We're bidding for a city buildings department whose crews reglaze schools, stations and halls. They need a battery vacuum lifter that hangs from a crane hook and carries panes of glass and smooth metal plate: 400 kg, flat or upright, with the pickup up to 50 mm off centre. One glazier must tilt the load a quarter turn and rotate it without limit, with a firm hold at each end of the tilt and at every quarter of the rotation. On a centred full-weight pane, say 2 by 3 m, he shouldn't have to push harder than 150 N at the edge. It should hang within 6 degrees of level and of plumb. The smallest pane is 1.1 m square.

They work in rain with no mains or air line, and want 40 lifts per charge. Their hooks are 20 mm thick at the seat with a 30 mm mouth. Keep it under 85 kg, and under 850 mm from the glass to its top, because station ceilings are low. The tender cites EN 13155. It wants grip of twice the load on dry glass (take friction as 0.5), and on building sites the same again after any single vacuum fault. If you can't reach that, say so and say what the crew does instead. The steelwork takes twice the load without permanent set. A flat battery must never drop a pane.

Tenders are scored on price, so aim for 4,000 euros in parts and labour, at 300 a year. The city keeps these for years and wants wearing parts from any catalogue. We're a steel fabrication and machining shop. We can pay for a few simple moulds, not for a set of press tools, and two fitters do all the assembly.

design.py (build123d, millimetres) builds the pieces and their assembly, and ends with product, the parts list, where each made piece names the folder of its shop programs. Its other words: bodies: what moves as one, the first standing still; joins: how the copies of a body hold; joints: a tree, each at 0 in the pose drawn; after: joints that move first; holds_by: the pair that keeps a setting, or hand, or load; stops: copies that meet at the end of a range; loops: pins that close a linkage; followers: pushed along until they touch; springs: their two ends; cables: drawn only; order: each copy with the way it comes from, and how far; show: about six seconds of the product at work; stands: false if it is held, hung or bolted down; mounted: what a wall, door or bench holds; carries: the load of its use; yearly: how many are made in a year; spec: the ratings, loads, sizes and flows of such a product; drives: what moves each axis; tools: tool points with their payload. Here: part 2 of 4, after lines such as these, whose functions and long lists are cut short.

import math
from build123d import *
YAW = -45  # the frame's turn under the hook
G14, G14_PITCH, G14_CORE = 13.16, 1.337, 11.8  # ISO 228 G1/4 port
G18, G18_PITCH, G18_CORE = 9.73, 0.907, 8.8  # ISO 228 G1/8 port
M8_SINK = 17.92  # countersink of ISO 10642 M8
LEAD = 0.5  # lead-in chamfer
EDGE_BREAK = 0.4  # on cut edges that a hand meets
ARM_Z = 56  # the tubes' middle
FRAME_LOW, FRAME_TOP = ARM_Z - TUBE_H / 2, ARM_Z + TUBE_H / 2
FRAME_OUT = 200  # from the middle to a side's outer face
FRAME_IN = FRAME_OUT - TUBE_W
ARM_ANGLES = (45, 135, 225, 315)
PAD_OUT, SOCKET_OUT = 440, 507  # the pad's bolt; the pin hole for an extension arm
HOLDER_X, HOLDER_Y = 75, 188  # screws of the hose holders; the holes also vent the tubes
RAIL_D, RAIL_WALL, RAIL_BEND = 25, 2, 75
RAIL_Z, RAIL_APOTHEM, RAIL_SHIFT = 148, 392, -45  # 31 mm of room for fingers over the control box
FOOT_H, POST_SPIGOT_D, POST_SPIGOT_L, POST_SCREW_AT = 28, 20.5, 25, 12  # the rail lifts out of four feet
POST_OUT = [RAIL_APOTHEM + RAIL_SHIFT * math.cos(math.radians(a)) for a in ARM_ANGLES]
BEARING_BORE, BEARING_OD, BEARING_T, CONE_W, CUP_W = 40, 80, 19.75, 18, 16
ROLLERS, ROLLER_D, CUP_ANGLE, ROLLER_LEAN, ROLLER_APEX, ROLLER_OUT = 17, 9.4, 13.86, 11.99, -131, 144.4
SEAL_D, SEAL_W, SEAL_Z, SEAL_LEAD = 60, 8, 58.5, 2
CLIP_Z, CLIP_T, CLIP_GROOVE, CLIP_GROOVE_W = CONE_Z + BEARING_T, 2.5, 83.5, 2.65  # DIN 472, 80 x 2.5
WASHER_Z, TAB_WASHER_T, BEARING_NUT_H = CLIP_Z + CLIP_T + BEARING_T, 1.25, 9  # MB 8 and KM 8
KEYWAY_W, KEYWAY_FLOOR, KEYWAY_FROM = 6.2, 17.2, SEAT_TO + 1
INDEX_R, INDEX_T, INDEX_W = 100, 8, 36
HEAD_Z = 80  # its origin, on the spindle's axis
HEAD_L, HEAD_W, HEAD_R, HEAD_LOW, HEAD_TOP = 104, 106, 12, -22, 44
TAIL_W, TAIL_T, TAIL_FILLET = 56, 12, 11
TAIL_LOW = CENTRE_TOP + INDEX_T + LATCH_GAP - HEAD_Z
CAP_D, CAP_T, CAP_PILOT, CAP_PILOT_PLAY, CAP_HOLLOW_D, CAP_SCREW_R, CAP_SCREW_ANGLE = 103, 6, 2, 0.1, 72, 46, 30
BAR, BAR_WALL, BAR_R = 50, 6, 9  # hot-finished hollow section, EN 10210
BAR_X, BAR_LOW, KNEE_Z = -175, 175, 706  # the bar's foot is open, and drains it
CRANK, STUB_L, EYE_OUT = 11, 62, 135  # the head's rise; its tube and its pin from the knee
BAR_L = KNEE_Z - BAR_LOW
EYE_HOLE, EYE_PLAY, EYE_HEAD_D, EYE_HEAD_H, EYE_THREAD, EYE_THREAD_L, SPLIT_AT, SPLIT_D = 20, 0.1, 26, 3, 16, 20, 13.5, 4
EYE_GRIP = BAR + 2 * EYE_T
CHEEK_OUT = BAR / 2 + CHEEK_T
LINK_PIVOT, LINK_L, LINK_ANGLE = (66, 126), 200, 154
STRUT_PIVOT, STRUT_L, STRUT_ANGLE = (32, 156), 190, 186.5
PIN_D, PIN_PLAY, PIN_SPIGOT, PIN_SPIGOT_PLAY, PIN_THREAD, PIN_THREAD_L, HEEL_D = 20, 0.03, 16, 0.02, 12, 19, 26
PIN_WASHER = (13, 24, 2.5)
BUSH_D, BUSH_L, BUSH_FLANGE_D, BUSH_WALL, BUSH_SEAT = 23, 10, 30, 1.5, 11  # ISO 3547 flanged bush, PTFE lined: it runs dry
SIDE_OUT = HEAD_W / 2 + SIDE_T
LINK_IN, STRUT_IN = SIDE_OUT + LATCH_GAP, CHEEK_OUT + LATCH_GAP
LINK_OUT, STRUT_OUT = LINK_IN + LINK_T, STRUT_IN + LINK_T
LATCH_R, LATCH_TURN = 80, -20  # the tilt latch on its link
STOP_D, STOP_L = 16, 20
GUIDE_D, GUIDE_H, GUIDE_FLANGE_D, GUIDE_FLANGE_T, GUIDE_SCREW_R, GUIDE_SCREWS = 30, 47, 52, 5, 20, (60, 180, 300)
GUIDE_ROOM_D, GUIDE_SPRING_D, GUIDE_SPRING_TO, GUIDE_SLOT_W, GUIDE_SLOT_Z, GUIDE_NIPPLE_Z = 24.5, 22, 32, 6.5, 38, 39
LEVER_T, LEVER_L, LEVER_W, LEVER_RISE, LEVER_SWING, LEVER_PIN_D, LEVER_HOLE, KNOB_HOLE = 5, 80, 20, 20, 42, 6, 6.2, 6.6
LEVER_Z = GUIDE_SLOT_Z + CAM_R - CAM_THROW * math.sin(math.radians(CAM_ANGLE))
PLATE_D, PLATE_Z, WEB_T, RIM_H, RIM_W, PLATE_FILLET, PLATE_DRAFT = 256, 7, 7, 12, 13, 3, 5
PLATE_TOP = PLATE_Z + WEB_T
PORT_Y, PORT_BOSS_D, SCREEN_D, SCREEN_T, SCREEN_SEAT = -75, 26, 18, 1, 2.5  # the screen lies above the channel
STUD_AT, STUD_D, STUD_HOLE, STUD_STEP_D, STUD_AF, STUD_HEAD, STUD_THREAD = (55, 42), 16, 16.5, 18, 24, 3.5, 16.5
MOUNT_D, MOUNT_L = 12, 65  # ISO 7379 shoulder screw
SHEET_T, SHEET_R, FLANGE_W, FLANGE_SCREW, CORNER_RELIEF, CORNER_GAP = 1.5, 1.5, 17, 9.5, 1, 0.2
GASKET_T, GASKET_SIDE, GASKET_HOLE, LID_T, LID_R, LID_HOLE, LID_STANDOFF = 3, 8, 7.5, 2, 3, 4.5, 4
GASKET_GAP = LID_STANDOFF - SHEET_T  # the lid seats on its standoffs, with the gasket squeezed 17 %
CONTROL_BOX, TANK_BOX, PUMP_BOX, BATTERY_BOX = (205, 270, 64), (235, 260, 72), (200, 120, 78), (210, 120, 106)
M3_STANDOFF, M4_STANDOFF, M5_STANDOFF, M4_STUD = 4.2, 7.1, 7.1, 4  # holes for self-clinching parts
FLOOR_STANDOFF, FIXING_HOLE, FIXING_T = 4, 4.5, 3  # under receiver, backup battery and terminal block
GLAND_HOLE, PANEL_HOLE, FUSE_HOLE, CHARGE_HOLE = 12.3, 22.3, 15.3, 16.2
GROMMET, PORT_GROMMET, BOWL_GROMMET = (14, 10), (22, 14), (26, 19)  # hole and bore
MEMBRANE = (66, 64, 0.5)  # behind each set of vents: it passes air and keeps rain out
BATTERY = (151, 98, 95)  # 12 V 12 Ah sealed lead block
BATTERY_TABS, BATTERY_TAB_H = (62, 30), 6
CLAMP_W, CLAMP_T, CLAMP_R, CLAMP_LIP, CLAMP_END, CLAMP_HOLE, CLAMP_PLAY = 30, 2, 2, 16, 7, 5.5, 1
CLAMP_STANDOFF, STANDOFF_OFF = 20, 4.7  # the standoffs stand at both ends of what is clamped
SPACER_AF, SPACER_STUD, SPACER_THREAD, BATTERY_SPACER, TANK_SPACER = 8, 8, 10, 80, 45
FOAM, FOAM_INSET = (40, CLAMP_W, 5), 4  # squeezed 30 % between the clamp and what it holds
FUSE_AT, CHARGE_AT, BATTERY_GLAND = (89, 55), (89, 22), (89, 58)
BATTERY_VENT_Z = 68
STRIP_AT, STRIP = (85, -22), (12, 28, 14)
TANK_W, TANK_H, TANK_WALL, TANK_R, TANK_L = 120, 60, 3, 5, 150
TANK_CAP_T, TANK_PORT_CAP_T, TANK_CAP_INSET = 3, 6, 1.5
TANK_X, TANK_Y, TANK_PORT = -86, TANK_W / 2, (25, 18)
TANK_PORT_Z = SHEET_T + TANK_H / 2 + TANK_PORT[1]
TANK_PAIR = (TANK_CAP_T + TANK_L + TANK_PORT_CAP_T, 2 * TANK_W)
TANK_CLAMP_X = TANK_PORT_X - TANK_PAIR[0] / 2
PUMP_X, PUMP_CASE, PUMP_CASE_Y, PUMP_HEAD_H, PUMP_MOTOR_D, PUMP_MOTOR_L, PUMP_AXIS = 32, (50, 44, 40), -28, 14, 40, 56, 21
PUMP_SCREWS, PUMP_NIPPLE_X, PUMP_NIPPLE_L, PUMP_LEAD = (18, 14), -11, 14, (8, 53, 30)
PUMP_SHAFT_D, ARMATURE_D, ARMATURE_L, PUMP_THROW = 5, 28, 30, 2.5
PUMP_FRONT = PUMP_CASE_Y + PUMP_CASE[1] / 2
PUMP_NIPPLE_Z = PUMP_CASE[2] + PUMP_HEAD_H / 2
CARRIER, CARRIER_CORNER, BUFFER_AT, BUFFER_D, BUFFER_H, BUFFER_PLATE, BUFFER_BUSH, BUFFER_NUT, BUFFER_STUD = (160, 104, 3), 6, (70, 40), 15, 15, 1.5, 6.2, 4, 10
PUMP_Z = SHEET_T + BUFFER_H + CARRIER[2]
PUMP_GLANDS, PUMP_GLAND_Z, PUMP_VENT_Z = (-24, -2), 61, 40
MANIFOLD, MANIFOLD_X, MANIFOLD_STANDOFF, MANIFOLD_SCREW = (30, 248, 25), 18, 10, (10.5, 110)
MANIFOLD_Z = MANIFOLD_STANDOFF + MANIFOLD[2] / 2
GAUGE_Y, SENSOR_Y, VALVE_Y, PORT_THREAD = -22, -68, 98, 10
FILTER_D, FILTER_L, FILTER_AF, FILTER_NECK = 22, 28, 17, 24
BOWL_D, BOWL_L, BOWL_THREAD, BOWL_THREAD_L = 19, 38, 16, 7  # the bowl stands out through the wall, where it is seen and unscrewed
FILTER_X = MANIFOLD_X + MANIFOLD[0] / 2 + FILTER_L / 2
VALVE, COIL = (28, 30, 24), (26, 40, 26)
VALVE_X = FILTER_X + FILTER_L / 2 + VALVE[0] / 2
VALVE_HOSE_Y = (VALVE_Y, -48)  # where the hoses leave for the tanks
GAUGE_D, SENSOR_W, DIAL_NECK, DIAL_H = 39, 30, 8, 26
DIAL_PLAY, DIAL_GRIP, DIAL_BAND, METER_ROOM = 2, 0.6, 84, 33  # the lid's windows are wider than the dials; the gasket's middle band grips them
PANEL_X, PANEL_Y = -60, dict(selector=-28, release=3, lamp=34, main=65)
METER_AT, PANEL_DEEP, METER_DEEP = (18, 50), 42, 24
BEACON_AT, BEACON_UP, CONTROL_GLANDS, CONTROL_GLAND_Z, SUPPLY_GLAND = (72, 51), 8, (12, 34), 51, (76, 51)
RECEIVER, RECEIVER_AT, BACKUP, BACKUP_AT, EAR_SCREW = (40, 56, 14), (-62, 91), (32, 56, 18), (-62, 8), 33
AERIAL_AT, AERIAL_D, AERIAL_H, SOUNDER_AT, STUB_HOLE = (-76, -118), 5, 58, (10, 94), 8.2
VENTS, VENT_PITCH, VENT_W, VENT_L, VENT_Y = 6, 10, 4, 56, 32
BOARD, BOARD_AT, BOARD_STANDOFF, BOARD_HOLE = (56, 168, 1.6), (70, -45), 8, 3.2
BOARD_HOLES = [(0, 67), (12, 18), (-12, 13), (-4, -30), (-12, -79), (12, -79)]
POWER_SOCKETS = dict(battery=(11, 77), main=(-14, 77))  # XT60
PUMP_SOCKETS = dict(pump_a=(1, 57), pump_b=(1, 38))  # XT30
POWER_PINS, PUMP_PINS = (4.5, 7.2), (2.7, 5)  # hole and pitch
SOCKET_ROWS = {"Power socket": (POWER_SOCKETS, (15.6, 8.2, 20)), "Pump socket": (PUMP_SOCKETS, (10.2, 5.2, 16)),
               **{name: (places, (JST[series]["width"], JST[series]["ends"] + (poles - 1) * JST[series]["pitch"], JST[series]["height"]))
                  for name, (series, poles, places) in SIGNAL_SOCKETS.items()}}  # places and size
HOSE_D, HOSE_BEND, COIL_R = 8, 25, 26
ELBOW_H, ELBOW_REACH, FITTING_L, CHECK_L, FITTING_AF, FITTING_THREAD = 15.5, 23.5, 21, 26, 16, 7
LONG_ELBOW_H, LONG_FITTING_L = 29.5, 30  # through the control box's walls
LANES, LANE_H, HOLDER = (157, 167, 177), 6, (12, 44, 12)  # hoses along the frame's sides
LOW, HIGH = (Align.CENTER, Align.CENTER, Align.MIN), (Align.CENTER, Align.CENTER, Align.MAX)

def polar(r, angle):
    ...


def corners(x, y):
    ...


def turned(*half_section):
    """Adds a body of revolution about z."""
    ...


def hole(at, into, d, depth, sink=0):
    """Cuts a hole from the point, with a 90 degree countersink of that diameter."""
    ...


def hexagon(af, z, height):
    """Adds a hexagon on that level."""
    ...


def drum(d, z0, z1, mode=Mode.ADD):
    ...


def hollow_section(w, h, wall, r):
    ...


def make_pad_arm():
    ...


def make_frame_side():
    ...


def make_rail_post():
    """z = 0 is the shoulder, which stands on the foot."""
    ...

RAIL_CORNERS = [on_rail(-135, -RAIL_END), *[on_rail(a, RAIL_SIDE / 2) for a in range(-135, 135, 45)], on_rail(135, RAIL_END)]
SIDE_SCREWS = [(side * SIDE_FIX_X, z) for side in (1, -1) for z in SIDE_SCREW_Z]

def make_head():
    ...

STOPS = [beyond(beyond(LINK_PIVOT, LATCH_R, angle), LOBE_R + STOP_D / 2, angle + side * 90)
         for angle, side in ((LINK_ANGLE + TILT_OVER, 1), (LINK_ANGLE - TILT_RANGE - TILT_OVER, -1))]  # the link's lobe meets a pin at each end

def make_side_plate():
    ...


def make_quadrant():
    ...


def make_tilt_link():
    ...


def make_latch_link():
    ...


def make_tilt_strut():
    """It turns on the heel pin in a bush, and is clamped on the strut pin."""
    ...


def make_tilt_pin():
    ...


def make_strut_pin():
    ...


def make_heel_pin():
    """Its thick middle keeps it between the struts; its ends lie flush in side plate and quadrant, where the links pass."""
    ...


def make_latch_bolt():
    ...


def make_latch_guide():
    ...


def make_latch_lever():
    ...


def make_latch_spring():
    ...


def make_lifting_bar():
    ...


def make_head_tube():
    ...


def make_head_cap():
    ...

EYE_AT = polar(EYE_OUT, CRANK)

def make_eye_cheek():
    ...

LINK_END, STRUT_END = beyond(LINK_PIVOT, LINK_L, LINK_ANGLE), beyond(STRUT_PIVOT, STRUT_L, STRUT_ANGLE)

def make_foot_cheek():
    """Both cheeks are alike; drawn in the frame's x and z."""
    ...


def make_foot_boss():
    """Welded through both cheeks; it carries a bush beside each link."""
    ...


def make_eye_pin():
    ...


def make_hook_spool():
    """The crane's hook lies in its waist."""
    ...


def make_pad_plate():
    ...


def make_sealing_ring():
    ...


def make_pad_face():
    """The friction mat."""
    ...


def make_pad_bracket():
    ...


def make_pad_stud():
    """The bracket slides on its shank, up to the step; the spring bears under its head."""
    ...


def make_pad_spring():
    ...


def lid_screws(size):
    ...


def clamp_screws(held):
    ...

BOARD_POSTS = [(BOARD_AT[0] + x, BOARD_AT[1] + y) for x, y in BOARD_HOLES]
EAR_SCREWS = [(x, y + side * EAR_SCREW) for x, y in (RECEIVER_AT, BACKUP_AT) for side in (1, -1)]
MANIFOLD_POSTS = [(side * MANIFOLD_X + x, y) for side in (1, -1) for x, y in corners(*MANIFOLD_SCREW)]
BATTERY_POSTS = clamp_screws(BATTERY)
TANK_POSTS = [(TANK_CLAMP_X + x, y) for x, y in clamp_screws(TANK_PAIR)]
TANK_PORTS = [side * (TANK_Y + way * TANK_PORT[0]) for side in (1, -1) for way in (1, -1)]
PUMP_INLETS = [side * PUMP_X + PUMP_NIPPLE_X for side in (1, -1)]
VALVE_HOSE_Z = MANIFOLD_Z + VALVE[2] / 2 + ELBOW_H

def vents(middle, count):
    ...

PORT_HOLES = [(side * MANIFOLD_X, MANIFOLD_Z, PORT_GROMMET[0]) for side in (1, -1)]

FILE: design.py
CONTROL_HOLES = {
    "floor": [*[(*at, M3_STANDOFF) for at in BOARD_POSTS + EAR_SCREWS], *[(*at, M4_STANDOFF) for at in MANIFOLD_POSTS], (*SOUNDER_AT, STUB_HOLE), *vents(VENT_Y, VENTS)],
    "+y": [*PORT_HOLES, (FILTER_X, MANIFOLD_Z, BOWL_GROMMET[0])],
    "-y": [*PORT_HOLES, (-FILTER_X, MANIFOLD_Z, BOWL_GROMMET[0]), *[(x, CONTROL_GLAND_Z, GLAND_HOLE) for x in CONTROL_GLANDS], (*BEACON_AT, GLAND_HOLE)],
    "-x": [*[(y, VALVE_HOSE_Z, GROMMET[0]) for y in VALVE_HOSE_Y], (*SUPPLY_GLAND, GLAND_HOLE)]}
TANK_HOLES = {
    "floor": [(*at, M5_STANDOFF) for at in TANK_POSTS],
    "+x": [(y, TANK_PORT_Z, GROMMET[0]) for y in TANK_PORTS]}
PUMP_HOLES = {
    "floor": [(*at, M4_STUD) for at in corners(*BUFFER_AT)],
    "+y": [(x, PUMP_Z + PUMP_NIPPLE_Z, GROMMET[0]) for x in PUMP_INLETS],
    "+x": [(y, PUMP_GLAND_Z, GLAND_HOLE) for y in PUMP_GLANDS],
    "-x": vents(PUMP_VENT_Z, VENTS - 1)}  # the pumps' air leaves here
BATTERY_HOLES = {
    "floor": [*[(*at, M5_STANDOFF) for at in BATTERY_POSTS], (*STRIP_AT, M3_STANDOFF)],
    "+y": [(*FUSE_AT, FUSE_HOLE), (*CHARGE_AT, CHARGE_HOLE)],
    "-y": [(*BATTERY_GLAND, GLAND_HOLE)],
    "-x": vents(BATTERY_VENT_Z, VENTS - 1)}  # the battery's gas leaves here


def wall_plane(size, face):
    """A tray's outer face, with z pointing out of it."""
    length, width, _ = size
    return {"floor": Plane((0, 0, 0), (1, 0, 0), (0, 0, -1)), "+x": Plane((length / 2, 0, 0), (0, 1, 0), (1, 0, 0)), "-x": Plane((-length / 2, 0, 0), (0, 1, 0), (-1, 0, 0)),
            "+y": Plane((0, width / 2, 0), (1, 0, 0), (0, 1, 0)), "-y": Plane((0, -width / 2, 0), (1, 0, 0), (0, -1, 0))}[face]


def on_wall(size, face, along, up):
    """The place of a hole on that face."""
    plane = wall_plane(size, face)
    return Plane(plane.origin + plane.x_dir * along + (Vector(0, up, 0) if face == "floor" else Vector(0, 0, up)), plane.x_dir, plane.z_dir).location


def wall_lengths(size):
    """Of the walls along x and along y: those that stand out from the frame lap the others, and are welded to it."""
    short = 2 * (SHEET_T + CORNER_GAP)
    return (size[0], size[1] - short) if size in (CONTROL_BOX, TANK_BOX) else (size[0] - short, size[1])


def tray(size, holes, floor_vents=0):
    """Four walls folded up, two of them with a flange for the lid. The corners are welded shut above their reliefs, which drain the box; drawn without the weld."""
    (length, width, height), walls = size, wall_lengths(size)
    bend = SHEET_R + SHEET_T
    inset = bend + CORNER_RELIEF
    with BuildPart() as box:
        with BuildSketch(Plane.XZ):
            with Locations((0, height / 2)):
                RectangleRounded(length, height, bend)
                RectangleRounded(length - 2 * SHEET_T, height - 2 * SHEET_T, SHEET_R, mode=Mode.SUBTRACT)
            with Locations((0, height)):
                Rectangle(length - 2 * FLANGE_W, height, mode=Mode.SUBTRACT)
        extrude(amount=width / 2 - inset, both=True)
        with BuildSketch(Plane.YZ):
            with Locations((0, height)):
                RectangleRounded(width, 2 * height, bend)
                RectangleRounded(width - 2 * SHEET_T, 2 * (height - SHEET_T), SHEET_R, mode=Mode.SUBTRACT)
                Rectangle(2 * width, 2 * height, align=(Align.CENTER, Align.MIN), mode=Mode.SUBTRACT)
        extrude(amount=length / 2 - inset, both=True)
        for side in (1, -1):  # above the reliefs the walls reach into the corners
            with Locations((side * (length - SHEET_T) / 2, 0, inset)):
                Box(SHEET_T, walls[1], height - 2 * inset, align=LOW)
            with Locations((0, side * (width - SHEET_T) / 2, inset)):
                Box(walls[0], SHEET_T, height - inset, align=LOW)
        for at in lid_screws(size):
            hole((*at, height), (0, 0, -1), M4_STANDOFF, SHEET_T)
        for face, cuts in holes.items():
            for along, up, d, *slot in cuts:
                with BuildSketch(on_wall(size, face, along, up)):
                    SlotOverall(slot[0], d) if slot else Circle(d / 2)
                extrude(amount=-SHEET_T, mode=Mode.SUBTRACT)
        if floor_vents:
            underside = box.faces().filter_by(Plane.XY).sort_by(Axis.Z)[0]
            chamfer([edge for vent in underside.inner_wires().sort_by(SortBy.LENGTH)[-floor_vents:] for edge in vent.edges()], EDGE_BREAK)
    return box.part


def cover(size, thickness, windows=(), screw_hole=LID_HOLE):
    """A flat piece of a tray's outline; windows are (x, y, d) or (x, y, length, width)."""
    with BuildPart() as plate:
        with BuildSketch():
            RectangleRounded(size[0], size[1], LID_R)
            with Locations(*lid_screws(size)):
                Circle(screw_hole / 2, mode=Mode.SUBTRACT)
            for x, y, *window in windows:
                with Locations((x, y)):
                    RectangleRounded(*window, 0.5, mode=Mode.SUBTRACT) if len(window) == 2 else Circle(window[0] / 2, mode=Mode.SUBTRACT)
        extrude(amount=thickness)
    return plate.part


def gasket(size):
    return cover(size, GASKET_T, [(0, 0, size[0] - 2 * FLANGE_W, size[1] - 2 * GASKET_SIDE)], GASKET_HOLE)


def dial_windows(more):
    return [window for s in (1, -1) for window in ((s * MANIFOLD_X, s * GAUGE_Y, GAUGE_D + more), (s * MANIFOLD_X, s * SENSOR_Y, SENSOR_W + more, SENSOR_W + more))]


def make_control_tray():
    return tray(CONTROL_BOX, CONTROL_HOLES, VENTS)


def make_tank_tray():
    return tray(TANK_BOX, TANK_HOLES)


def make_pump_tray():
    return tray(PUMP_BOX, PUMP_HOLES)


def make_battery_tray():
    return tray(BATTERY_BOX, BATTERY_HOLES)


def make_control_lid():
    return cover(CONTROL_BOX, LID_T, [*dial_windows(DIAL_PLAY), *[(PANEL_X, y, PANEL_HOLE) for y in PANEL_Y.values()], (*METER_AT, PANEL_HOLE), (*AERIAL_AT, STUB_HOLE)])


def make_tank_lid():
    return cover(TANK_BOX, LID_T)


def make_pump_lid():
    return cover(PUMP_BOX, LID_T)


def make_battery_lid():
    return cover(BATTERY_BOX, LID_T)


def make_control_gasket():
    inner, outer = DIAL_BAND / 2, CONTROL_BOX[0] / 2 - FLANGE_W
    sides = [(side * (inner + outer) / 2, 0, outer - inner, CONTROL_BOX[1] - 2 * GASKET_SIDE) for side in (1, -1)]
    return cover(CONTROL_BOX, GASKET_T, [*sides, *dial_windows(-DIAL_GRIP), (*METER_AT, METER_ROOM)], GASKET_HOLE)


def make_tank_gasket():
    return gasket(TANK_BOX)


def make_pump_gasket():
    return gasket(PUMP_BOX)


def make_battery_gasket():
    return gasket(BATTERY_BOX)


def clamp_cross(held, span):
    with BuildSketch() as cross:
        RectangleRounded(held[0] + 2 * (STANDOFF_OFF + CLAMP_END), CLAMP_W, 3)
        Rectangle(CLAMP_W, span)
        with Locations(*clamp_screws(held)):
            Circle(CLAMP_HOLE / 2, mode=Mode.SUBTRACT)
    return cross.sketch


def clamp(held):
    """A cross with two lips, which reach down the sides of what it holds."""
    inside = held[1] + CLAMP_PLAY
    cross = clamp_cross(held, inside - 2 * CLAMP_R)
    with BuildPart() as strap:
        extrude(cross, CLAMP_T)
        with BuildSketch(Plane.YZ):
            with Locations((0, CLAMP_T - CLAMP_LIP)):
                RectangleRounded(inside + 2 * CLAMP_T, 2 * CLAMP_LIP, CLAMP_R + CLAMP_T)
                RectangleRounded(inside, 2 * (CLAMP_LIP - CLAMP_T), CLAMP_R, mode=Mode.SUBTRACT)
                Rectangle(2 * inside, 2 * CLAMP_LIP, align=(Align.CENTER, Align.MAX), mode=Mode.SUBTRACT)
        extrude(amount=CLAMP_W / 2, both=True)
    return strap.part


def make_battery_clamp():
    return clamp(BATTERY)


def make_tank_clamp():
    return clamp(TANK_PAIR)


def make_tank_tube():
    """0.9 litre."""
    with BuildPart() as tube:
        extrude(hollow_section(TANK_W, TANK_H, TANK_WALL, TANK_R), TANK_L)
    return tube.part


def tank_cap(thickness, ports=()):
    with BuildPart() as cap:
        with BuildSketch():
            RectangleRounded(TANK_W - 2 * TANK_CAP_INSET, TANK_H - 2 * TANK_CAP_INSET, TANK_R - TANK_CAP_INSET)
        extrude(amount=thickness)
        for at in ports:
            hole((*at, 0), (0, 0, 1), G14, thickness)
    return cap.part


TANK_CAP_PORTS = [(side * TANK_PORT[0], TANK_PORT[1]) for side in (1, -1)]


def make_tank_cap():
    return tank_cap(TANK_CAP_T)


def make_tank_port_cap():
    return tank_cap(TANK_PORT_CAP_T, TANK_CAP_PORTS)


PUMP_FEET = [(x, PUMP_CASE_Y + y) for x, y in corners(*PUMP_SCREWS)]
CARRIER_SCREWS = [(side * PUMP_X + x, y) for side in (1, -1) for x, y in PUMP_FEET]


def make_pump_carrier():
    with BuildPart() as carrier:
        with BuildSketch():
            RectangleRounded(CARRIER[0], CARRIER[1], CARRIER_CORNER)
            with Locations(*corners(*BUFFER_AT), *CARRIER_SCREWS):
                Circle(4.5 / 2, mode=Mode.SUBTRACT)
        extrude(amount=CARRIER[2])
    return carrier.part


def make_manifold():
    """One gallery joins both pads of a circuit, its gauge, its vacuum switch and its filter."""
    with BuildPart() as manifold:
        Box(*MANIFOLD)
        for side in (1, -1):
            hole((0, side * MANIFOLD[1] / 2, 0), (0, -side, 0), G14_CORE, MANIFOLD[1] / 2)
            hole((0, side * MANIFOLD[1] / 2, 0), (0, -side, 0), G14, PORT_THREAD)
        hole((MANIFOLD[0] / 2, VALVE_Y, 0), (-1, 0, 0), G14, MANIFOLD[0] / 2)
        for y in (GAUGE_Y, SENSOR_Y):
            hole((0, y, MANIFOLD[2] / 2), (0, 0, -1), G18, MANIFOLD[2] / 2)
        for at in corners(*MANIFOLD_SCREW):
            hole((*at, MANIFOLD[2] / 2), (0, 0, -1), FIXING_HOLE, MANIFOLD[2])
    return manifold.part


def make_relay_board():
    with BuildPart() as board:
        with BuildSketch():
            Rectangle(BOARD[0], BOARD[1])
            with Locations(*BOARD_HOLES):
                Circle(BOARD_HOLE / 2, mode=Mode.SUBTRACT)
            for sockets, (d, pitch) in (POWER_SOCKETS, POWER_PINS), (PUMP_SOCKETS, PUMP_PINS):
                with Locations(*[(x + side * pitch / 2, y) for x, y in sockets.values() for side in (1, -1)]):
                    Circle(d / 2, mode=Mode.SUBTRACT)
        extrude(amount=BOARD[2])
    return board.part


# ---------------------------------------------------------------- standard fasteners

def socket_screw(d, length, head_d, head_h, key, top_d=None):
    """ISO 4762; with top_d a button head, ISO 7380, or a pan head."""
    crown = [(head_d / 2, 0.2 * head_h), (0.8 * head_d / 2, 0.65 * head_h), (top_d / 2, head_h)] if top_d else [(head_d / 2, 0.9 * head_h), (0.45 * head_d, head_h)]
    with BuildPart() as screw:
        turned((0, -length), (0.4 * d, -length), (d / 2, 0.1 * d - length), (d / 2, 0), (head_d / 2, 0), *crown, (0, head_h))
        with BuildSketch(Plane.XY.offset(head_h)):
            RegularPolygon(key / 2, 6, major_radius=False)
        extrude(amount=-0.55 * head_h, mode=Mode.SUBTRACT)
    return screw.part


def cap_screw(d, length):
    return socket_screw(d, length, *{4: (7, 4, 3), 5: (8.5, 5, 4), 6: (10, 6, 5)}[d])


def button_screw(d, length):
    return socket_screw(d, length, *{3: (5.7, 1.65, 2, 2.6), 4: (7.6, 2.2, 2.5, 3.2), 5: (9.5, 2.75, 3, 3.8), 6: (10.5, 3.3, 4, 4.8)}[d])


def countersunk_screw(length):
    """ISO 10642 M8."""
    with BuildPart() as screw:
        turned((0, -length), (3.2, -length), (4, 0.8 - length), (4, 4 - M8_SINK / 2), (M8_SINK / 2, 0), (0, 0))
        with BuildSketch():
            RegularPolygon(5 / 2, 6, major_radius=False)
        extrude(amount=-3.5, mode=Mode.SUBTRACT)
    return screw.part


def nut(d, af, height, collar=0):
    with BuildPart() as body:
        hexagon(af, 0, height)
        if collar:  # the nylon insert
            drum(0.9 * af, height, height + collar)
        drum(d, 0, height + collar, Mode.SUBTRACT)
    return body.part


def ring(bore, outside, height):
    with BuildPart() as body:
        drum(outside, 0, height)
        drum(bore, 0, height, Mode.SUBTRACT)
    return body.part


def grooved_pin(d, length):
    """Three rolled ridges stand 0.25 over its diameter and grip the hole; drawn plain."""
    with BuildPart() as pin:
        drum(d, 0, length)
        chamfer(pin.edges().filter_by(GeomType.CIRCLE), d / 10)
    return pin.part


def spacer(length):
    """M5, male at the foot."""
    with BuildPart() as body:
        hexagon(SPACER_AF, 0, length)
        turned((0, -SPACER_STUD), (2, -SPACER_STUD), (2.5, LEAD - SPACER_STUD), (2.5, 0), (0, 0))
        drum(5, length - SPACER_THREAD, length, Mode.SUBTRACT)
    return body.part


def o_ring(bore, cord):
    with BuildPart() as body:
        Torus((bore + cord) / 2, cord / 2)
    return body.part


def make_tilt_bush():
    """z = 0 is the flange's seat."""
    with BuildPart() as bush:
        turned((PIN_D / 2, -BUSH_L), (BUSH_D / 2 - 0.2, -BUSH_L), (BUSH_D / 2, 0.6 - BUSH_L), (BUSH_D / 2, 0), (BUSH_FLANGE_D / 2, 0),
               (BUSH_FLANGE_D / 2, BUSH_WALL), (PIN_D / 2 + 1, BUSH_WALL), (PIN_D / 2, BUSH_WALL - 1))
    return bush.part


def make_vent_membrane():
    with BuildPart() as patch:
        with BuildSketch():
            RectangleRounded(MEMBRANE[0], MEMBRANE[1], 3)
        extrude(amount=MEMBRANE[2])
    return patch.part


def make_foam_pad():
    with BuildPart() as pad:
        Box(*FOAM, align=HIGH)
    return pad.part


def make_buffer_stud():
    with BuildPart() as stud:
        drum(M4_STUD, 0, 5)
        chamfer(stud.edges().group_by(Axis.Z)[-1], 0.45)
    return stud.part


def make_mount_bolt():
    """ISO 7379, 12 x 65, M10; z = 0 is the shoulder's end."""
    with BuildPart() as bolt:
        turned((0, -16), (4.1, -16), (5, -15.1), (5, -3), (4, -3), (4, 0), (MOUNT_D / 2 - 0.3, 0), (MOUNT_D / 2, 0.3), (MOUNT_D / 2, MOUNT_L),
               (9, MOUNT_L), (9, MOUNT_L + 7.3), (8.3, MOUNT_L + 8), (0, MOUNT_L + 8))
        with BuildSketch(Plane.XY.offset(MOUNT_L + 8)):
            RegularPolygon(3, 6, major_radius=False)
        extrude(amount=-4.9, mode=Mode.SUBTRACT)
    return bolt.part


def make_split_pin():
    """ISO 1234, 4 x 25, its legs opened behind the M16 thread; z = 0 is the eye's foot."""
    with BuildPart() as pin:
        drum(3.6, -EYE_THREAD - 2, 1.2)
        with Locations(Location((0, 0, 4.2), (90, 0, 0))):
            Torus(2.6, 1.1)
        for side in (1, -1):
            with Locations(Location((0, 0, -EYE_THREAD - 1), (0, side * 120, 0))):
                Box(1.6, 2.4, 8, align=LOW)
    return pin.part


def make_circlip():
    with BuildPart() as clip:
        with BuildSketch():
            Circle(CLIP_GROOVE / 2)
            with Locations((0.8, 0)):
                Circle(CLIP_GROOVE / 2 - 6.2, mode=Mode.SUBTRACT)
            with Locations((37.2, 7), (37.2, -7)):  # lugs for the pliers
                Circle(3.8)
                Circle(1.5, mode=Mode.SUBTRACT)
            with Locations((CLIP_GROOVE / 2, 0)):
                Rectangle(20, 7.6, mode=Mode.SUBTRACT)
        extrude(amount=CLIP_T)
    return clip.part


def make_tab_washer():
    with BuildPart() as washer:
        with BuildSketch():
            Circle(25)
            with PolarLocations(27.5, 13):
                Rectangle(7, 6)
            Circle(BEARING_BORE / 2 + 0.1, mode=Mode.SUBTRACT)
            with Locations((KEYWAY_FLOOR + 0.3, 0)):
                Rectangle(5, 6, align=(Align.MIN, Align.CENTER))
        extrude(amount=TAB_WASHER_T)
    return washer.part


def make_bearing_nut():
    with BuildPart() as body:
        turned((BEARING_BORE / 2, 0), (25, 0), (29, 2.3), (29, BEARING_NUT_H), (BEARING_BORE / 2, BEARING_NUT_H))
        with PolarLocations(29, 4):
            Box(5, 6, 2 * BEARING_NUT_H, mode=Mode.SUBTRACT)
    return body.part


# ---------------------------------------------------------------- bought units

def make_bearing_cup():
    slope = math.tan(math.radians(CUP_ANGLE))
    with BuildPart() as cup:
        drum(BEARING_OD, 0, CUP_W)
        fillet(cup.edges().group_by(Axis.Z)[0], 1.5)
        Cone(0.04 - ROLLER_APEX * slope, 0.04 + (CUP_W - ROLLER_APEX) * slope, CUP_W, align=LOW, mode=Mode.SUBTRACT)
    return cup.part


def make_bearing_cone():
    """Inner ring, rollers and cage."""
    taper = math.radians(CUP_ANGLE - ROLLER_LEAN)
    slope, length = math.tan(math.radians(ROLLER_LEAN) - taper), 0.68 * CONE_W
    low, high = BEARING_T - 0.87 * CONE_W, BEARING_T - 0.19 * CONE_W
    r_low, r_high = ((z - ROLLER_APEX) * slope + 0.05 for z in (low, high))
    cage, flare = (BEARING_BORE + BEARING_OD) / 4 + 0.2 * ROLLER_D, 0.41 * CONE_W * math.tan(math.radians(ROLLER_LEAN))
    with BuildPart() as cone:
        with Locations((0, 0, (low + high) / 2)):
            Cone(cage - flare, cage + flare, 0.82 * CONE_W)
            Cone(cage - flare - 1.1, cage + flare - 1.1, 0.82 * CONE_W, mode=Mode.SUBTRACT)
        with Locations(*[Rot(0, 0, 360 * k / ROLLERS) * Pos(0, 0, ROLLER_APEX) * Rot(0, ROLLER_LEAN, 0) * Pos(0, 0, ROLLER_OUT) for k in range(ROLLERS)]):
            Cone((ROLLER_OUT - length / 2) * math.tan(taper), (ROLLER_OUT + length / 2) * math.tan(taper), length)
        turned((BEARING_BORE / 2, BEARING_T - CONE_W), (r_low + 1.1, BEARING_T - CONE_W), (r_low + 1.1, low), (r_low, low), (r_high, high),
               (r_high + 3.3, high), (r_high + 3.3, BEARING_T), (BEARING_BORE / 2 + 1.2, BEARING_T), (BEARING_BORE / 2, BEARING_T - 1.2))
    return cone.part


def make_shaft_seal():
    case = [(9.3, 0), (10, 0.8), (10, 7.2), (9.3, SEAL_W), (7.6, SEAL_W), (7.2, 7.6), (7.2, 2.2)]
    lip = [(2.4, 2.2), (2, 3.4), (3.2, 4.8), (3.2, 6.4), (2.4, 7.6), (1.8, 7.6), (0, 5.8), (1.6, 2.2), (1.8, 0)]
    with BuildPart() as seal:
        turned(*[(SEAL_D / 2 + r, z) for r, z in case + lip])
    return seal.part


def make_grease_nipple():
    """DIN 71412 A, M6."""
    with BuildPart() as nipple:
        turned((0, -5.5), (2.4, -5.5), (3, -4.9), (3, 3), (2.45, 4.4), (2.45, 5.8), (3.25, 6.8), (3.25, 7.9), (1.6, 10.5), (0, 10.5))
        hexagon(7, 0, 3)
        drum(2.5, -5.5, 3, Mode.SUBTRACT)
    return nipple.part


def make_ball_knob():
    """DIN 319 C, 25 mm, M6."""
    with BuildPart() as knob:
        with Locations((0, 0, 10)):
            Sphere(12.5)
        split(bisect_by=Plane.XY)
        drum(6, 0, 12, Mode.SUBTRACT)
    return knob.part


def make_rail_plug():
    with BuildPart() as plug:
        drum(RAIL_D, 0, 4)
        fillet(plug.edges().group_by(Axis.Z)[-1], 1.6)
        drum(RAIL_D - 2 * RAIL_WALL - 1, -13, 0)
        for z in (-4, -8, -12):  # ribs, which the tube squeezes
            drum(RAIL_D - 2 * RAIL_WALL + 1, z, z + 1.5)
        drum(RAIL_D - 2 * RAIL_WALL - 5, -13, 0, Mode.SUBTRACT)
    return plug.part


def make_pad_screen():
    with BuildPart() as screen:
        with BuildSketch():
            Circle(SCREEN_D / 2 - 0.2)
            with GridLocations(3, 3, 3, 3):  # the mesh
                Rectangle(2.4, 2.4, mode=Mode.SUBTRACT)
        extrude(amount=SCREEN_T)
    return screen.part


def elbow_fitting(height):
    """The hose goes in from +x."""
    with BuildPart() as elbow:
        drum(G14, -FITTING_THREAD, 0)
        chamfer(elbow.edges().group_by(Axis.Z)[0], 0.8)
        hexagon(FITTING_AF, 0, 5.5)
        drum(14, 5.5, height)
        with Locations(Location((0, 0, height), (0, 90, 0))):
            Sphere(7.5)
            Cylinder(7.5, ELBOW_REACH - 2.5, align=LOW)
            Cylinder(6, ELBOW_REACH, align=LOW)
        drum(5.6, -FITTING_THREAD, height + 3, Mode.SUBTRACT)
        hole((ELBOW_REACH, 0, height), (-1, 0, 0), HOSE_D + 0.2, 18.5)
        hole((ELBOW_REACH, 0, height), (-1, 0, 0), 5, ELBOW_REACH)
    return elbow.part


def push_in(length, body_d):
    """A straight G1/4 fitting for the 8 mm hose."""
    with BuildPart() as body:
        turned((3, -FITTING_THREAD), (G14 / 2 - 0.8, -FITTING_THREAD), (G14 / 2, 0.8 - FITTING_THREAD), (G14 / 2, 0), (body_d / 2, 0), (body_d / 2, length - 2.5),
               (6, length - 2.5), (6, length), (3, length))
        with BuildSketch():
            RegularPolygon(FITTING_AF / 2, 6, major_radius=False)
            Circle(3, mode=Mode.SUBTRACT)
        extrude(amount=5.5)
        drum(HOSE_D + 0.2, length - 18.5, length, Mode.SUBTRACT)
    return body.part


def make_hose_fitting():
    return push_in(FITTING_L, 13.8)


def make_hose_coupling():
    return push_in(LONG_FITTING_L, 14)


def make_check_valve():
    return push_in(CHECK_L, 15)


def make_filter():
    """The head, G1/4 at both ends, with the bowl's socket toward +y."""
    with BuildPart() as body:
        drum(G14, -FITTING_THREAD, FILTER_L + FITTING_THREAD)
        chamfer(body.edges().filter_by(GeomType.CIRCLE), 0.8)
        drum(FILTER_D, 5, FILTER_L - 5)
        for z in (0, FILTER_L - 5):
            hexagon(FILTER_AF, z, 5)
        with Locations(Plane((0, 0, FILTER_L / 2), z_dir=(0, 1, 0))):
            Cylinder(BOWL_D / 2 + 0.5, FILTER_NECK, align=LOW)
        drum(6, -FITTING_THREAD, FILTER_L + FITTING_THREAD, Mode.SUBTRACT)
        hole((0, FILTER_NECK, FILTER_L / 2), (0, -1, 0), BOWL_THREAD, BOWL_THREAD_L + 2)
    return body.part


def make_filter_bowl():
    """The element and the water that it stops come out with the bowl; its inside is left out"""
    with BuildPart() as bowl:
        drum(BOWL_D, 0, BOWL_L)
        fillet(bowl.edges().group_by(Axis.Z)[-1], 4)
        turned((0, -BOWL_THREAD_L), (BOWL_THREAD / 2 - LEAD, -BOWL_THREAD_L), (BOWL_THREAD / 2, LEAD - BOWL_THREAD_L), (BOWL_THREAD / 2, 0), (0, 0))
    return bowl.part


def make_valve_body():
    """Pad port at -x, tank port on top, silenced vent at +y."""
    with BuildPart() as body:
        Box(*VALVE)
        with Locations(Plane((0, VALVE[1] / 2, 0), z_dir=(0, 1, 0))):
            Cone(6, 4.5, 14, align=LOW)
        for at, into, depth in ((-VALVE[0] / 2, 0, 0), (1, 0, 0), VALVE[0] / 2), ((0, 0, VALVE[2] / 2), (0, 0, -1), VALVE[2] / 2):
            hole(at, into, G14, FITTING_THREAD + 0.5)
            hole(at, into, 6, depth + 3)
    return body.part


def make_valve_coil():
    with BuildPart() as coil:
        with Locations((0, -(VALVE[1] + COIL[1]) / 2, 0)):
            Box(*COIL)
        fillet(coil.edges().filter_by(Axis.Y), 4)
    return coil.part


def dial_stem():
    drum(G18, -8, 0)
    hexagon(14, 0, DIAL_NECK)
    drum(3, -8, 2, Mode.SUBTRACT)


def make_gauge_case():
    with BuildPart() as case:
        dial_stem()
        drum(GAUGE_D, DIAL_NECK, DIAL_NECK + DIAL_H)
        fillet(case.edges().group_by(Axis.Z)[-1], 0.9)
        drum(GAUGE_D - 5, DIAL_NECK + DIAL_H - 3, DIAL_NECK + DIAL_H, Mode.SUBTRACT)
    return case.part

def make_gauge_dial():
    with BuildPart() as dial:
        with BuildSketch(Plane.XY.offset(DIAL_NECK + DIAL_H - 3)):
            Circle((GAUGE_D - 5) / 2)
            with PolarLocations(14.4, 11, -45, 270, endpoint=True):
                Rectangle(2.6, 0.6, mode=Mode.SUBTRACT)
            SlotCenterPoint(polar(4, -45), polar(10, -45), 1.2, mode=Mode.SUBTRACT)  # the pointer
        extrude(amount=0.5)
    return dial.part


def make_vacuum_switch():
    with BuildPart() as switch:
        with Locations((0, 0, DIAL_NECK)):
            Box(SENSOR_W, SENSOR_W, DIAL_H, align=LOW)
        fillet(switch.edges().filter_by(Axis.Z), 2)
        dial_stem()
        with Locations((0, 4, DIAL_NECK + DIAL_H)):  # the display
            Box(24, 14, 0.6, align=HIGH, mode=Mode.SUBTRACT)
        with Locations(*[(x, -9, DIAL_NECK + DIAL_H) for x in (-8, 0, 8)]):  # the keys
            Cylinder(2.5, 0.8, align=LOW)
    return switch.part


def panel_part(head_h, depth, grip=0):
    """For a 22 mm hole, IEC 60947-5-1; z = 0 is the panel's front."""
    with BuildPart() as part:
        drum(28, 0, head_h)
        fillet(part.edges().group_by(Axis.Z)[-1], 2)
        drum(22, -depth, 0)
        if grip:
            with BuildSketch(Plane.XY.offset(head_h)):
                SlotOverall(22, 7)
            extrude(amount=grip)
        else:
            drum(19, head_h, head_h + 1.5)
    return part.part


def make_main_switch():
    return panel_part(6, PANEL_DEEP, 12)


def make_selector():
    return panel_part(6, PANEL_DEEP, 10)


def make_release_button():
    return panel_part(8, PANEL_DEEP)


def make_green_lamp():
    return panel_part(10, PANEL_DEEP)


def make_voltmeter():
    return panel_part(7, METER_DEEP)


def make_beacon_base():
    """z = 0 is the wall, the lens hangs toward -y."""
    with BuildPart() as base:
        with Locations(Location((0, BEACON_UP + 3, 24), (90, 0, 0))):
            Cylinder(19, 24)
        fillet(base.edges().filter_by(GeomType.CIRCLE).sort_by(Axis.Y)[-1], 9)
        turned((0, -8), (5.4, -8), (6, -7.4), (6, 0), (8.5, 0), (8.5, 9.5), (0, 9.5))
        hole((0, BEACON_UP - 9, 24), (0, 1, 0), 28, 5)  # the lens's seat
    return base.part


def make_beacon_lens():
    with BuildPart() as lens:
        with Locations(Location((0, BEACON_UP - 4, 24), (90, 0, 0))):
            Cylinder(14, 49, align=LOW)
        fillet(lens.edges().filter_by(GeomType.CIRCLE).sort_by(Axis.Y)[0], 5)
    return lens.part


def make_cable_gland():
    with BuildPart() as gland:
        turned((0, -8), (5.4, -8), (6, -7.4), (6, 5.5), (8.3, 5.5), (8.3, 16), (6, 22), (0, 22))
        hexagon(15, 0, 3.5)
        drum(7, -8, 22, Mode.SUBTRACT)
    return gland.part


def grommet(hole_d, bore):
    r = hole_d / 2
    with BuildPart() as body:
        turned((bore / 2, 2), (r + 1.3, 2), (r + 2, 1), (r + 2, 0), (r, 0), (r, -SHEET_T), (r + 1.2, -SHEET_T), (r + 1.2, -SHEET_T - 0.5), (r - 0.5, -SHEET_T - 2.5), (bore / 2, -SHEET_T - 2.5))
    return body.part


def make_hose_holder():
    """Its origin is the screw's hole."""
    with BuildPart() as holder:
        with Locations((0, FRAME_IN + 1 - HOLDER_Y + HOLDER[1] / 2, 0)):
            Box(*HOLDER, align=LOW)
        fillet(holder.edges().filter_by(Axis.X).group_by(Axis.Z)[-1], 3)
        for y in LANES:
            hole((-HOLDER[0], y - HOLDER_Y, LANE_H), (1, 0, 0), HOSE_D + 0.4, 2 * HOLDER[0])
        drum(4.5, 0, HOLDER[2], Mode.SUBTRACT)
    return holder.part


def make_pump_body():
    with BuildPart() as body:
        with Locations((0, PUMP_CASE_Y, 0)):
            Box(PUMP_CASE[0], PUMP_CASE[1], PUMP_CASE[2] + PUMP_HEAD_H, align=LOW)
        fillet(body.edges().filter_by(Axis.Z), 3)
        with Locations((0, PUMP_CASE_Y, PUMP_CASE[2])):  # the diaphragm's joint
            Box(PUMP_CASE[0] + 1.5, PUMP_CASE[1], 1.5)
        for x in (PUMP_NIPPLE_X, -PUMP_NIPPLE_X):  # inlet and outlet
            with Locations(Plane((x, PUMP_FRONT, PUMP_NIPPLE_Z), z_dir=(0, 1, 0))):
                Cylinder(3.2, PUMP_NIPPLE_L, align=LOW)
                Cylinder(2, PUMP_NIPPLE_L, align=LOW, mode=Mode.SUBTRACT)
        for at in PUMP_FEET:
            hole((*at, 0), (0, 0, 1), 4, 9)
        hole((0, PUMP_FRONT, PUMP_AXIS), (0, -1, 0), 24, 30)  # the crank's room
    return body.part


def make_pump_motor():
    with BuildPart() as motor:
        with Locations(Plane((0, PUMP_FRONT, PUMP_AXIS), z_dir=(0, 1, 0))):
            Cylinder(PUMP_MOTOR_D / 2, PUMP_MOTOR_L, align=LOW)
        fillet(motor.edges().filter_by(GeomType.CIRCLE).sort_by(Axis.Y)[-1], 2)
        with Locations((0, PUMP_LEAD[1], PUMP_LEAD[2])):  # the terminals' cover
            Box(2 * PUMP_LEAD[0], 6, 8)
        hole((0, PUMP_FRONT, PUMP_AXIS), (0, 1, 0), PUMP_SHAFT_D + 0.04, PUMP_MOTOR_L)
        hole((0, PUMP_FRONT + 6, PUMP_AXIS), (0, 1, 0), ARMATURE_D + 1, PUMP_MOTOR_L - 12)  # between the magnets
    return motor.part


def make_pump_rotor():
    """Armature, commutator and the eccentric that works the diaphragm; z = 0 is the motor's face."""
    with BuildPart() as rotor:
        drum(PUMP_SHAFT_D, -28, PUMP_MOTOR_L)
        drum(9, 6.1, PUMP_MOTOR_L - 6.1)
        drum(ARMATURE_D, 9, 9 + ARMATURE_L)
        with Locations((PUMP_THROW, 0, -PUMP_CASE[1] / 2)):
            Cylinder(8, 8)
    return rotor.part


def make_buffer_plate():
    """The end with the tapped bush."""
    with BuildPart() as plate:
        drum(BUFFER_D - 0.6, 0, BUFFER_PLATE)
        drum(BUFFER_BUSH, 0, BUFFER_NUT + 1)
        drum(4, 0, BUFFER_NUT, Mode.SUBTRACT)
    return plate.part


def make_buffer_top():
    with BuildPart() as top:
        drum(BUFFER_D - 0.6, -BUFFER_PLATE, 0)
        drum(4, 0, BUFFER_STUD)
        chamfer(top.edges().group_by(Axis.Z)[-1], 0.48)
    return top.part


def make_buffer_rubber():
    with BuildPart() as rubber:
        drum(BUFFER_D, BUFFER_PLATE, BUFFER_H - BUFFER_PLATE)
        drum(BUFFER_BUSH, 0, BUFFER_NUT + 1, Mode.SUBTRACT)
    return rubber.part


def make_battery():
    with BuildPart() as battery:
        Box(*BATTERY, align=LOW)
        fillet(battery.edges().filter_by(Axis.Z) + battery.edges().group_by(Axis.Z)[-1], 3)
        with Locations(*[(BATTERY_TABS[0], side * BATTERY_TABS[1], BATTERY[2]) for side in (1, -1)]):  # 6.3 mm tabs with their sleeves
            Box(16, 8, BATTERY_TAB_H, align=LOW)
    return battery.part


def make_fuse_holder():
    with BuildPart() as holder:
        drum(19, 0, 3)
        drum(14, 3, 12)  # the cap, which unscrews from outside
        drum(15, -12, 0)
        drum(12, -42, -12)
    return holder.part


def make_charge_socket():
    """GX16 with two female contacts, so that nothing live stands out."""
    with BuildPart() as socket:
        drum(19, 0, 2.5)
        drum(16, -10, 10)
        for x in (3.8, -3.8):
            hole((x, 0, 10), (0, 0, -1), 2.4, 8)
    return socket.part


def make_charge_cap():
    """z = 0 is the socket's flange."""
    with BuildPart() as cap:
        drum(20, 0, 10)
        fillet(cap.edges().group_by(Axis.Z)[-1], 1.5)
        drum(15.6, 0, 7.5, Mode.SUBTRACT)
    return cap.part


def make_terminal_strip():
    with BuildPart() as strip:
        Box(*STRIP, align=LOW)
        fillet(strip.edges().filter_by(Axis.Z), 1.5)
        drum(FIXING_HOLE, 0, STRIP[2], Mode.SUBTRACT)
        drum(6.5, FIXING_T, STRIP[2], Mode.SUBTRACT)
    return strip.part


def eared_case(size):
    with BuildPart() as case:
        Box(*size, align=LOW)
        with BuildSketch():
            RectangleRounded(16, 2 * EAR_SCREW + 10, 3)
        extrude(amount=FIXING_T)
        for side in (1, -1):
            hole((0, side * EAR_SCREW, 0), (0, 0, 1), FIXING_HOLE, FIXING_T)
    return case.part


def make_sounder():
    with BuildPart() as sounder:
        drum(18, 0, 3)
        fillet(sounder.edges().group_by(Axis.Z)[-1], 2)
        drum(8, -7, 0)
        drum(3, 1, 3, Mode.SUBTRACT)
    return sounder.part


def make_aerial():
    with BuildPart() as aerial:
        drum(AERIAL_D, 0, AERIAL_H)
        fillet(aerial.edges().group_by(Axis.Z)[-1], 2)
        drum(12, 0, 10)
        drum(8, -9, 0)
    return aerial.part


def board_socket(size):
    """A keyed header with its plug in."""
    with BuildPart() as socket:
        Box(size[0], size[1], 0.7 * size[2], align=LOW)
        Box(size[0] - 1.6, size[1] - 1.6, size[2], align=LOW)
        with Locations((size[0] / 2 - 0.5, 0, 0)):  # the key
            Box(1, 2, size[2], align=LOW)
    return socket.part


# ---------------------------------------------------------------- places

FRAME = Rot(0, 0, YAW)
OVER = Rot(180, 0, 0)
TO_X, TO_MINUS_X, TO_Y, TO_MINUS_Y = Rot(0, 90, 0), Rot(0, -90, 0), Rot(-90, 0, 0), Rot(90, 0, 0)  # turn z that way


def upright(y, at=(0, 0), angle=0):
    """The place of a plate that is drawn in the frame's x and z; it reaches from y toward -y."""
    return FRAME * Pos(at[0], y, at[1]) * TO_MINUS_Y * Rot(0, 0, angle)


def both_sides(y, *points):
    """Places at y and -y that face outward."""
    return [FRAME * Pos(x, side * y, z) * turn for x, z in points for side, turn in ((1, TO_Y), (-1, TO_MINUS_Y))]


HEAD = FRAME * Pos(0, 0, HEAD_Z)
KNEE = FRAME * Pos(BAR_X, 0, KNEE_Z)
STUB = KNEE * Rot(0, 90 - CRANK, 0)
EYE = KNEE * Pos(EYE_AT[0], 0, EYE_AT[1]) * TO_Y
LATCH_LINK = upright(LINK_OUT, LINK_PIVOT, LINK_ANGLE)
BUSHES = both_sides(SIDE_OUT, LINK_PIVOT, LINK_END) + both_sides(CHEEK_OUT, STRUT_END) + both_sides(STRUT_OUT, STRUT_PIVOT)
PIN_ENDS = both_sides(LINK_OUT, LINK_PIVOT, LINK_END) + both_sides(STRUT_OUT, STRUT_END)
LATCHES = [HEAD * Pos(-INDEX_R, 0, TAIL_LOW + TAIL_T), LATCH_LINK * Pos(LATCH_R, 0, 0) * Rot(0, 0, LATCH_TURN) * OVER]
LEVERS = [latch * Pos(0, LEVER_T / 2, LEVER_Z) * TO_MINUS_Y for latch in LATCHES]
BEARINGS = [FRAME * Pos(0, 0, CLIP_Z) * OVER, FRAME * Pos(0, 0, CLIP_Z + CLIP_T)]
RAIL = FRAME * Pos(RAIL_SHIFT, 0, RAIL_Z)
RAIL_ENDS = [RAIL * Plane(end, z_dir=end - last).location for end, last in (RAIL_CORNERS[:2], RAIL_CORNERS[:-3:-1])]
POSTS = [FRAME * Rot(0, 0, angle) * Pos(out, 0, FRAME_TOP + FOOT_H) for out, angle in zip(POST_OUT, ARM_ANGLES)]
PADS = [FRAME * Rot(0, 0, angle) * Pos(PAD_OUT, 0, 0) * Rot(0, 0, 180 * (k % 2)) for k, angle in enumerate(ARM_ANGLES)]  # each port faces a long box
MOUNTS = [FRAME * Rot(0, 0, angle) * Pos(PAD_OUT, -MOUNT_L / 2, ARM_Z) * TO_Y for angle in ARM_ANGLES]
STUDS = [pad * Pos(*at, PLATE_TOP) for pad in PADS for at in corners(*STUD_AT)]
PAD_PORTS = [Vector(PAD_OUT, PORT_Y * (-1) ** k, PLATE_Z + RIM_H).rotate(Axis.Z, angle) for k, angle in enumerate(ARM_ANGLES)]
HOLDERS = [FRAME * Rot(0, 0, angle) * Pos(side * HOLDER_X, HOLDER_Y, FRAME_TOP) for angle in (0, 180) for side in (1, -1)]

CONTROL_AT = Vector(FRAME_OUT + CONTROL_BOX[0] / 2, 0, FRAME_LOW)
TANK_AT = Vector(-FRAME_OUT - TANK_BOX[0] / 2, 0, FRAME_LOW)
PUMP_AT = Vector(0, -FRAME_OUT - PUMP_BOX[1] / 2, FRAME_LOW)
BATTERY_AT = Vector(0, FRAME_OUT + BATTERY_BOX[1] / 2, FRAME_LOW)
CONTROL, TANK, PUMP, CELL = (FRAME * Pos(at) for at in (CONTROL_AT, TANK_AT, PUMP_AT, BATTERY_AT))
BOXES = {"Control": (CONTROL, CONTROL_BOX), "Tank": (TANK, TANK_BOX), "Pump": (PUMP, PUMP_BOX), "Battery": (CELL, BATTERY_BOX)}
RIMS = {name: place * Pos(0, 0, size[2]) for name, (place, size) in BOXES.items()}
LID_FIXINGS = [RIMS[name] * Pos(at) for name, (_, size) in BOXES.items() for at in lid_screws(size)]
TANKS = [TANK * Plane((TANK_X, side * TANK_Y, SHEET_T + TANK_H / 2), (0, 1, 0), (1, 0, 0)).location for side in (1, -1)]
CLAMPS = [CELL * Pos(0, 0, CLAMP_STANDOFF + BATTERY_SPACER), TANK * Pos(TANK_CLAMP_X, 0, CLAMP_STANDOFF + TANK_SPACER)]
FLOOR_FIXINGS = [*[CONTROL * Pos(at) for at in EAR_SCREWS], CELL * Pos(STRIP_AT)]
PUMPS = [PUMP * Pos(side * PUMP_X, 0, PUMP_Z) for side in (1, -1)]
ROTORS = [place * Pos(0, PUMP_FRONT, PUMP_AXIS) * TO_Y for place in PUMPS]
BUFFERS = [PUMP * Pos(*at, SHEET_T) for at in corners(*BUFFER_AT)]
MANIFOLDS = [CONTROL * Rot(0, 0, angle) * Pos(MANIFOLD_X, 0, MANIFOLD_Z) for angle in (0, 180)]  # circuits A and B
VALVES = [manifold * Pos(VALVE_X - MANIFOLD_X, VALVE_Y, 0) for manifold in MANIFOLDS]
PANEL = RIMS["Control"] * Pos(0, 0, GASKET_GAP + LID_T)
PANEL_PARTS = {**{name: PANEL * Pos(PANEL_X, y, 0) for name, y in PANEL_Y.items()}, "meter": PANEL * Pos(METER_AT)}
BOARD_PLACE = CONTROL * Pos(*BOARD_AT, BOARD_STANDOFF)
SOCKETS = {name: [BOARD_PLACE * Pos(*at, BOARD[2]) for at in row.values()] for name, (row, _) in SOCKET_ROWS.items()}
BEACON = CONTROL * on_wall(CONTROL_BOX, "-y", *BEACON_AT)
FUSE, CHARGE = (CELL * on_wall(BATTERY_BOX, "+y", *at) for at in (FUSE_AT, CHARGE_AT))
AERIAL, SOUNDER = PANEL * Pos(AERIAL_AT), CONTROL * on_wall(CONTROL_BOX, "floor", *SOUNDER_AT)
GLANDS = [*[PUMP * on_wall(PUMP_BOX, "+x", y, PUMP_GLAND_Z) for y in PUMP_GLANDS], *[CONTROL * on_wall(CONTROL_BOX, "-y", x, CONTROL_GLAND_Z) for x in CONTROL_GLANDS],
          CONTROL * on_wall(CONTROL_BOX, "-x", *SUPPLY_GLAND), CELL * on_wall(BATTERY_BOX, "-y", *BATTERY_GLAND)]
GROMMETS = [*[TANK * on_wall(TANK_BOX, "+x", y, TANK_PORT_Z) for y in TANK_PORTS], *[PUMP * on_wall(PUMP_BOX, "+y", x, PUMP_Z + PUMP_NIPPLE_Z) for x in PUMP_INLETS],
            *[CONTROL * on_wall(CONTROL_BOX, "-x", y, VALVE_HOSE_Z) for y in VALVE_HOSE_Y]]
PORT_GROMMETS = [CONTROL * on_wall(CONTROL_BOX, face, side * MANIFOLD_X, MANIFOLD_Z) for face in ("+y", "-y") for side in (1, -1)]
BOWL_GROMMETS = [CONTROL * on_wall(CONTROL_BOX, face, side * FILTER_X, MANIFOLD_Z) for face, side in (("+y", 1), ("-y", -1))]
BOWLS = [manifold * Pos(FILTER_X - MANIFOLD_X, VALVE_Y + FILTER_NECK, 0) * TO_Y for manifold in MANIFOLDS]
VENT_WALLS = [CONTROL * on_wall(CONTROL_BOX, "floor", 0, VENT_Y), PUMP * on_wall(PUMP_BOX, "-x", 0, PUMP_VENT_Z), CELL * on_wall(BATTERY_BOX, "-x", 0, BATTERY_VENT_Z)]
COUPLINGS = [manifold * Pos(0, -MANIFOLD[1] / 2, 0) * TO_MINUS_Y for manifold in MANIFOLDS]  # to the front pads
REAR_RISE = 50  # the elbows toward the rear pads point up by so much
WALL_ELBOWS = [manifold * Pos(0, MANIFOLD[1] / 2, 0) * TO_Y * Rot(0, 0, turn) for manifold, turn in zip(MANIFOLDS, (180 + REAR_RISE, -REAR_RISE))]
ELBOWS = [*[FRAME * Pos(at) * Rot(0, 0, 180) for at in PAD_PORTS], *[valve * Pos(0, 0, VALVE[2] / 2) * Rot(0, 0, turn) for valve, turn in zip(VALVES, (180, -90))]]
INSIDE = Pos(0, 0, -SHEET_T) * OVER  # from a wall's outer face to the nut behind it

if __name__ == "__main__":
    pad_arm, frame_side, rail_post, tilt_bush, tilt_pin, tilt_strut = make_pad_arm(), make_frame_side(), make_rail_post(), make_tilt_bush(), make_tilt_pin(), make_tilt_strut()
    eye_cheek, foot_cheek, cup, cone, nipple, knob = make_eye_cheek(), make_foot_cheek(), make_bearing_cup(), make_bearing_cone(), make_grease_nipple(), make_ball_knob()
    latch_bolt, latch_guide, latch_lever, latch_spring = make_latch_bolt(), make_latch_guide(), make_latch_lever(), make_latch_spring()
    pad_plate, sealing_ring, pad_face, pad_bracket, pad_stud, pad_spring = make_pad_plate(), make_sealing_ring(), make_pad_face(), make_pad_bracket(), make_pad_stud(), make_pad_spring()
    tank_tube, plain_cap, port_cap, manifold = make_tank_tube(), make_tank_cap(), make_tank_port_cap(), make_manifold()
    elbow, gland, hose_grommet, holder, buffer_plate = elbow_fitting(ELBOW_H), make_cable_gland(), grommet(*GROMMET), make_hose_holder(), make_buffer_plate()
    stud_screw, flush_screw, pump_screw, guide_screw, m6_screw = countersunk_screw(20), countersunk_screw(16), button_screw(4, 8), cap_screw(5, 16), cap_screw(6, 16)
    lid_standoff, m12_nut = ring(4, M4_STANDOFF, LID_STANDOFF), nut(12, 15, 2.8)
    assembly = Compound(children=[
        EYE * make_hook_spool(),  # Hook spool-1
        EYE * Pos(0, 0, -EYE_GRIP / 2) * make_eye_pin(),  # Eye pin-1
        EYE * Pos(0, 0, EYE_GRIP / 2) * ring(17, 30, 3),  # Eye washer-1
        EYE * Pos(0, 0, EYE_GRIP / 2 + 3) * nut(EYE_THREAD, 24, 8),  # Eye nut-1
        EYE * Pos(-EYE_THREAD / 2, 0, EYE_GRIP / 2 + SPLIT_AT) * TO_MINUS_X * Rot(0, 0, 90) * make_split_pin(),  # Split pin-1
        KNEE * Pos(0, 0, -BAR_L) * make_lifting_bar(),  # Lifting bar-1
        STUB * make_head_tube(),  # Head tube-1
        STUB * Pos(0, 0, STUB_L) * make_head_cap(),  # Head cap-1
        *[KNEE * Pos(0, y, 0) * TO_MINUS_Y * eye_cheek for y in (EYE_GRIP / 2, -BAR / 2)],  # Eye cheek
        *[upright(y) * foot_cheek for y in (CHEEK_OUT, -BAR / 2)],  # Foot cheek
        upright(0, LINK_END) * make_foot_boss(),  # Foot boss-1
        LATCH_LINK * make_latch_link(),  # Latch link-1
        upright(-LINK_IN, LINK_PIVOT, LINK_ANGLE) * make_tilt_link(),  # Tilt link-1
        *[place * tilt_strut for place in (upright(STRUT_IN, STRUT_PIVOT, STRUT_ANGLE) * OVER, upright(-STRUT_IN, STRUT_PIVOT, STRUT_ANGLE))],  # Tilt strut
        *[upright(0, at) * tilt_pin for at in (LINK_PIVOT, LINK_END)],  # Tilt pin
        upright(0, STRUT_END) * make_strut_pin(),  # Strut pin-1
        upright(0, STRUT_PIVOT) * make_heel_pin(),  # Heel pin-1
        *[place * tilt_bush for place in BUSHES],  # Tilt bush
        *[place * ring(*PIN_WASHER) for place in PIN_ENDS],  # Pin washer
        *[place * Pos(0, 0, PIN_WASHER[2]) * nut(PIN_THREAD, 18, 10.8, 3.6) for place in PIN_ENDS],  # Pin nut
        *[place * nipple for place in (*[latch * Pos(0, GUIDE_D / 2, GUIDE_NIPPLE_Z) * TO_Y for latch in LATCHES], HEAD * Pos(0, 0, HEAD_TOP + CAP_T))],  # Grease nipple
        HEAD * make_head(),  # Head-1
        upright(SIDE_OUT) * make_quadrant(),  # Quadrant-1
        upright(-HEAD_W / 2) * make_side_plate(),  # Side plate-1
        *[upright(HEAD_W / 2 + STOP_L, at) * grooved_pin(STOP_D, STOP_L) for at in STOPS],  # Stop pin
        *[place * stud_screw for place in both_sides(SIDE_OUT, *SIDE_SCREWS)],  # Side screw
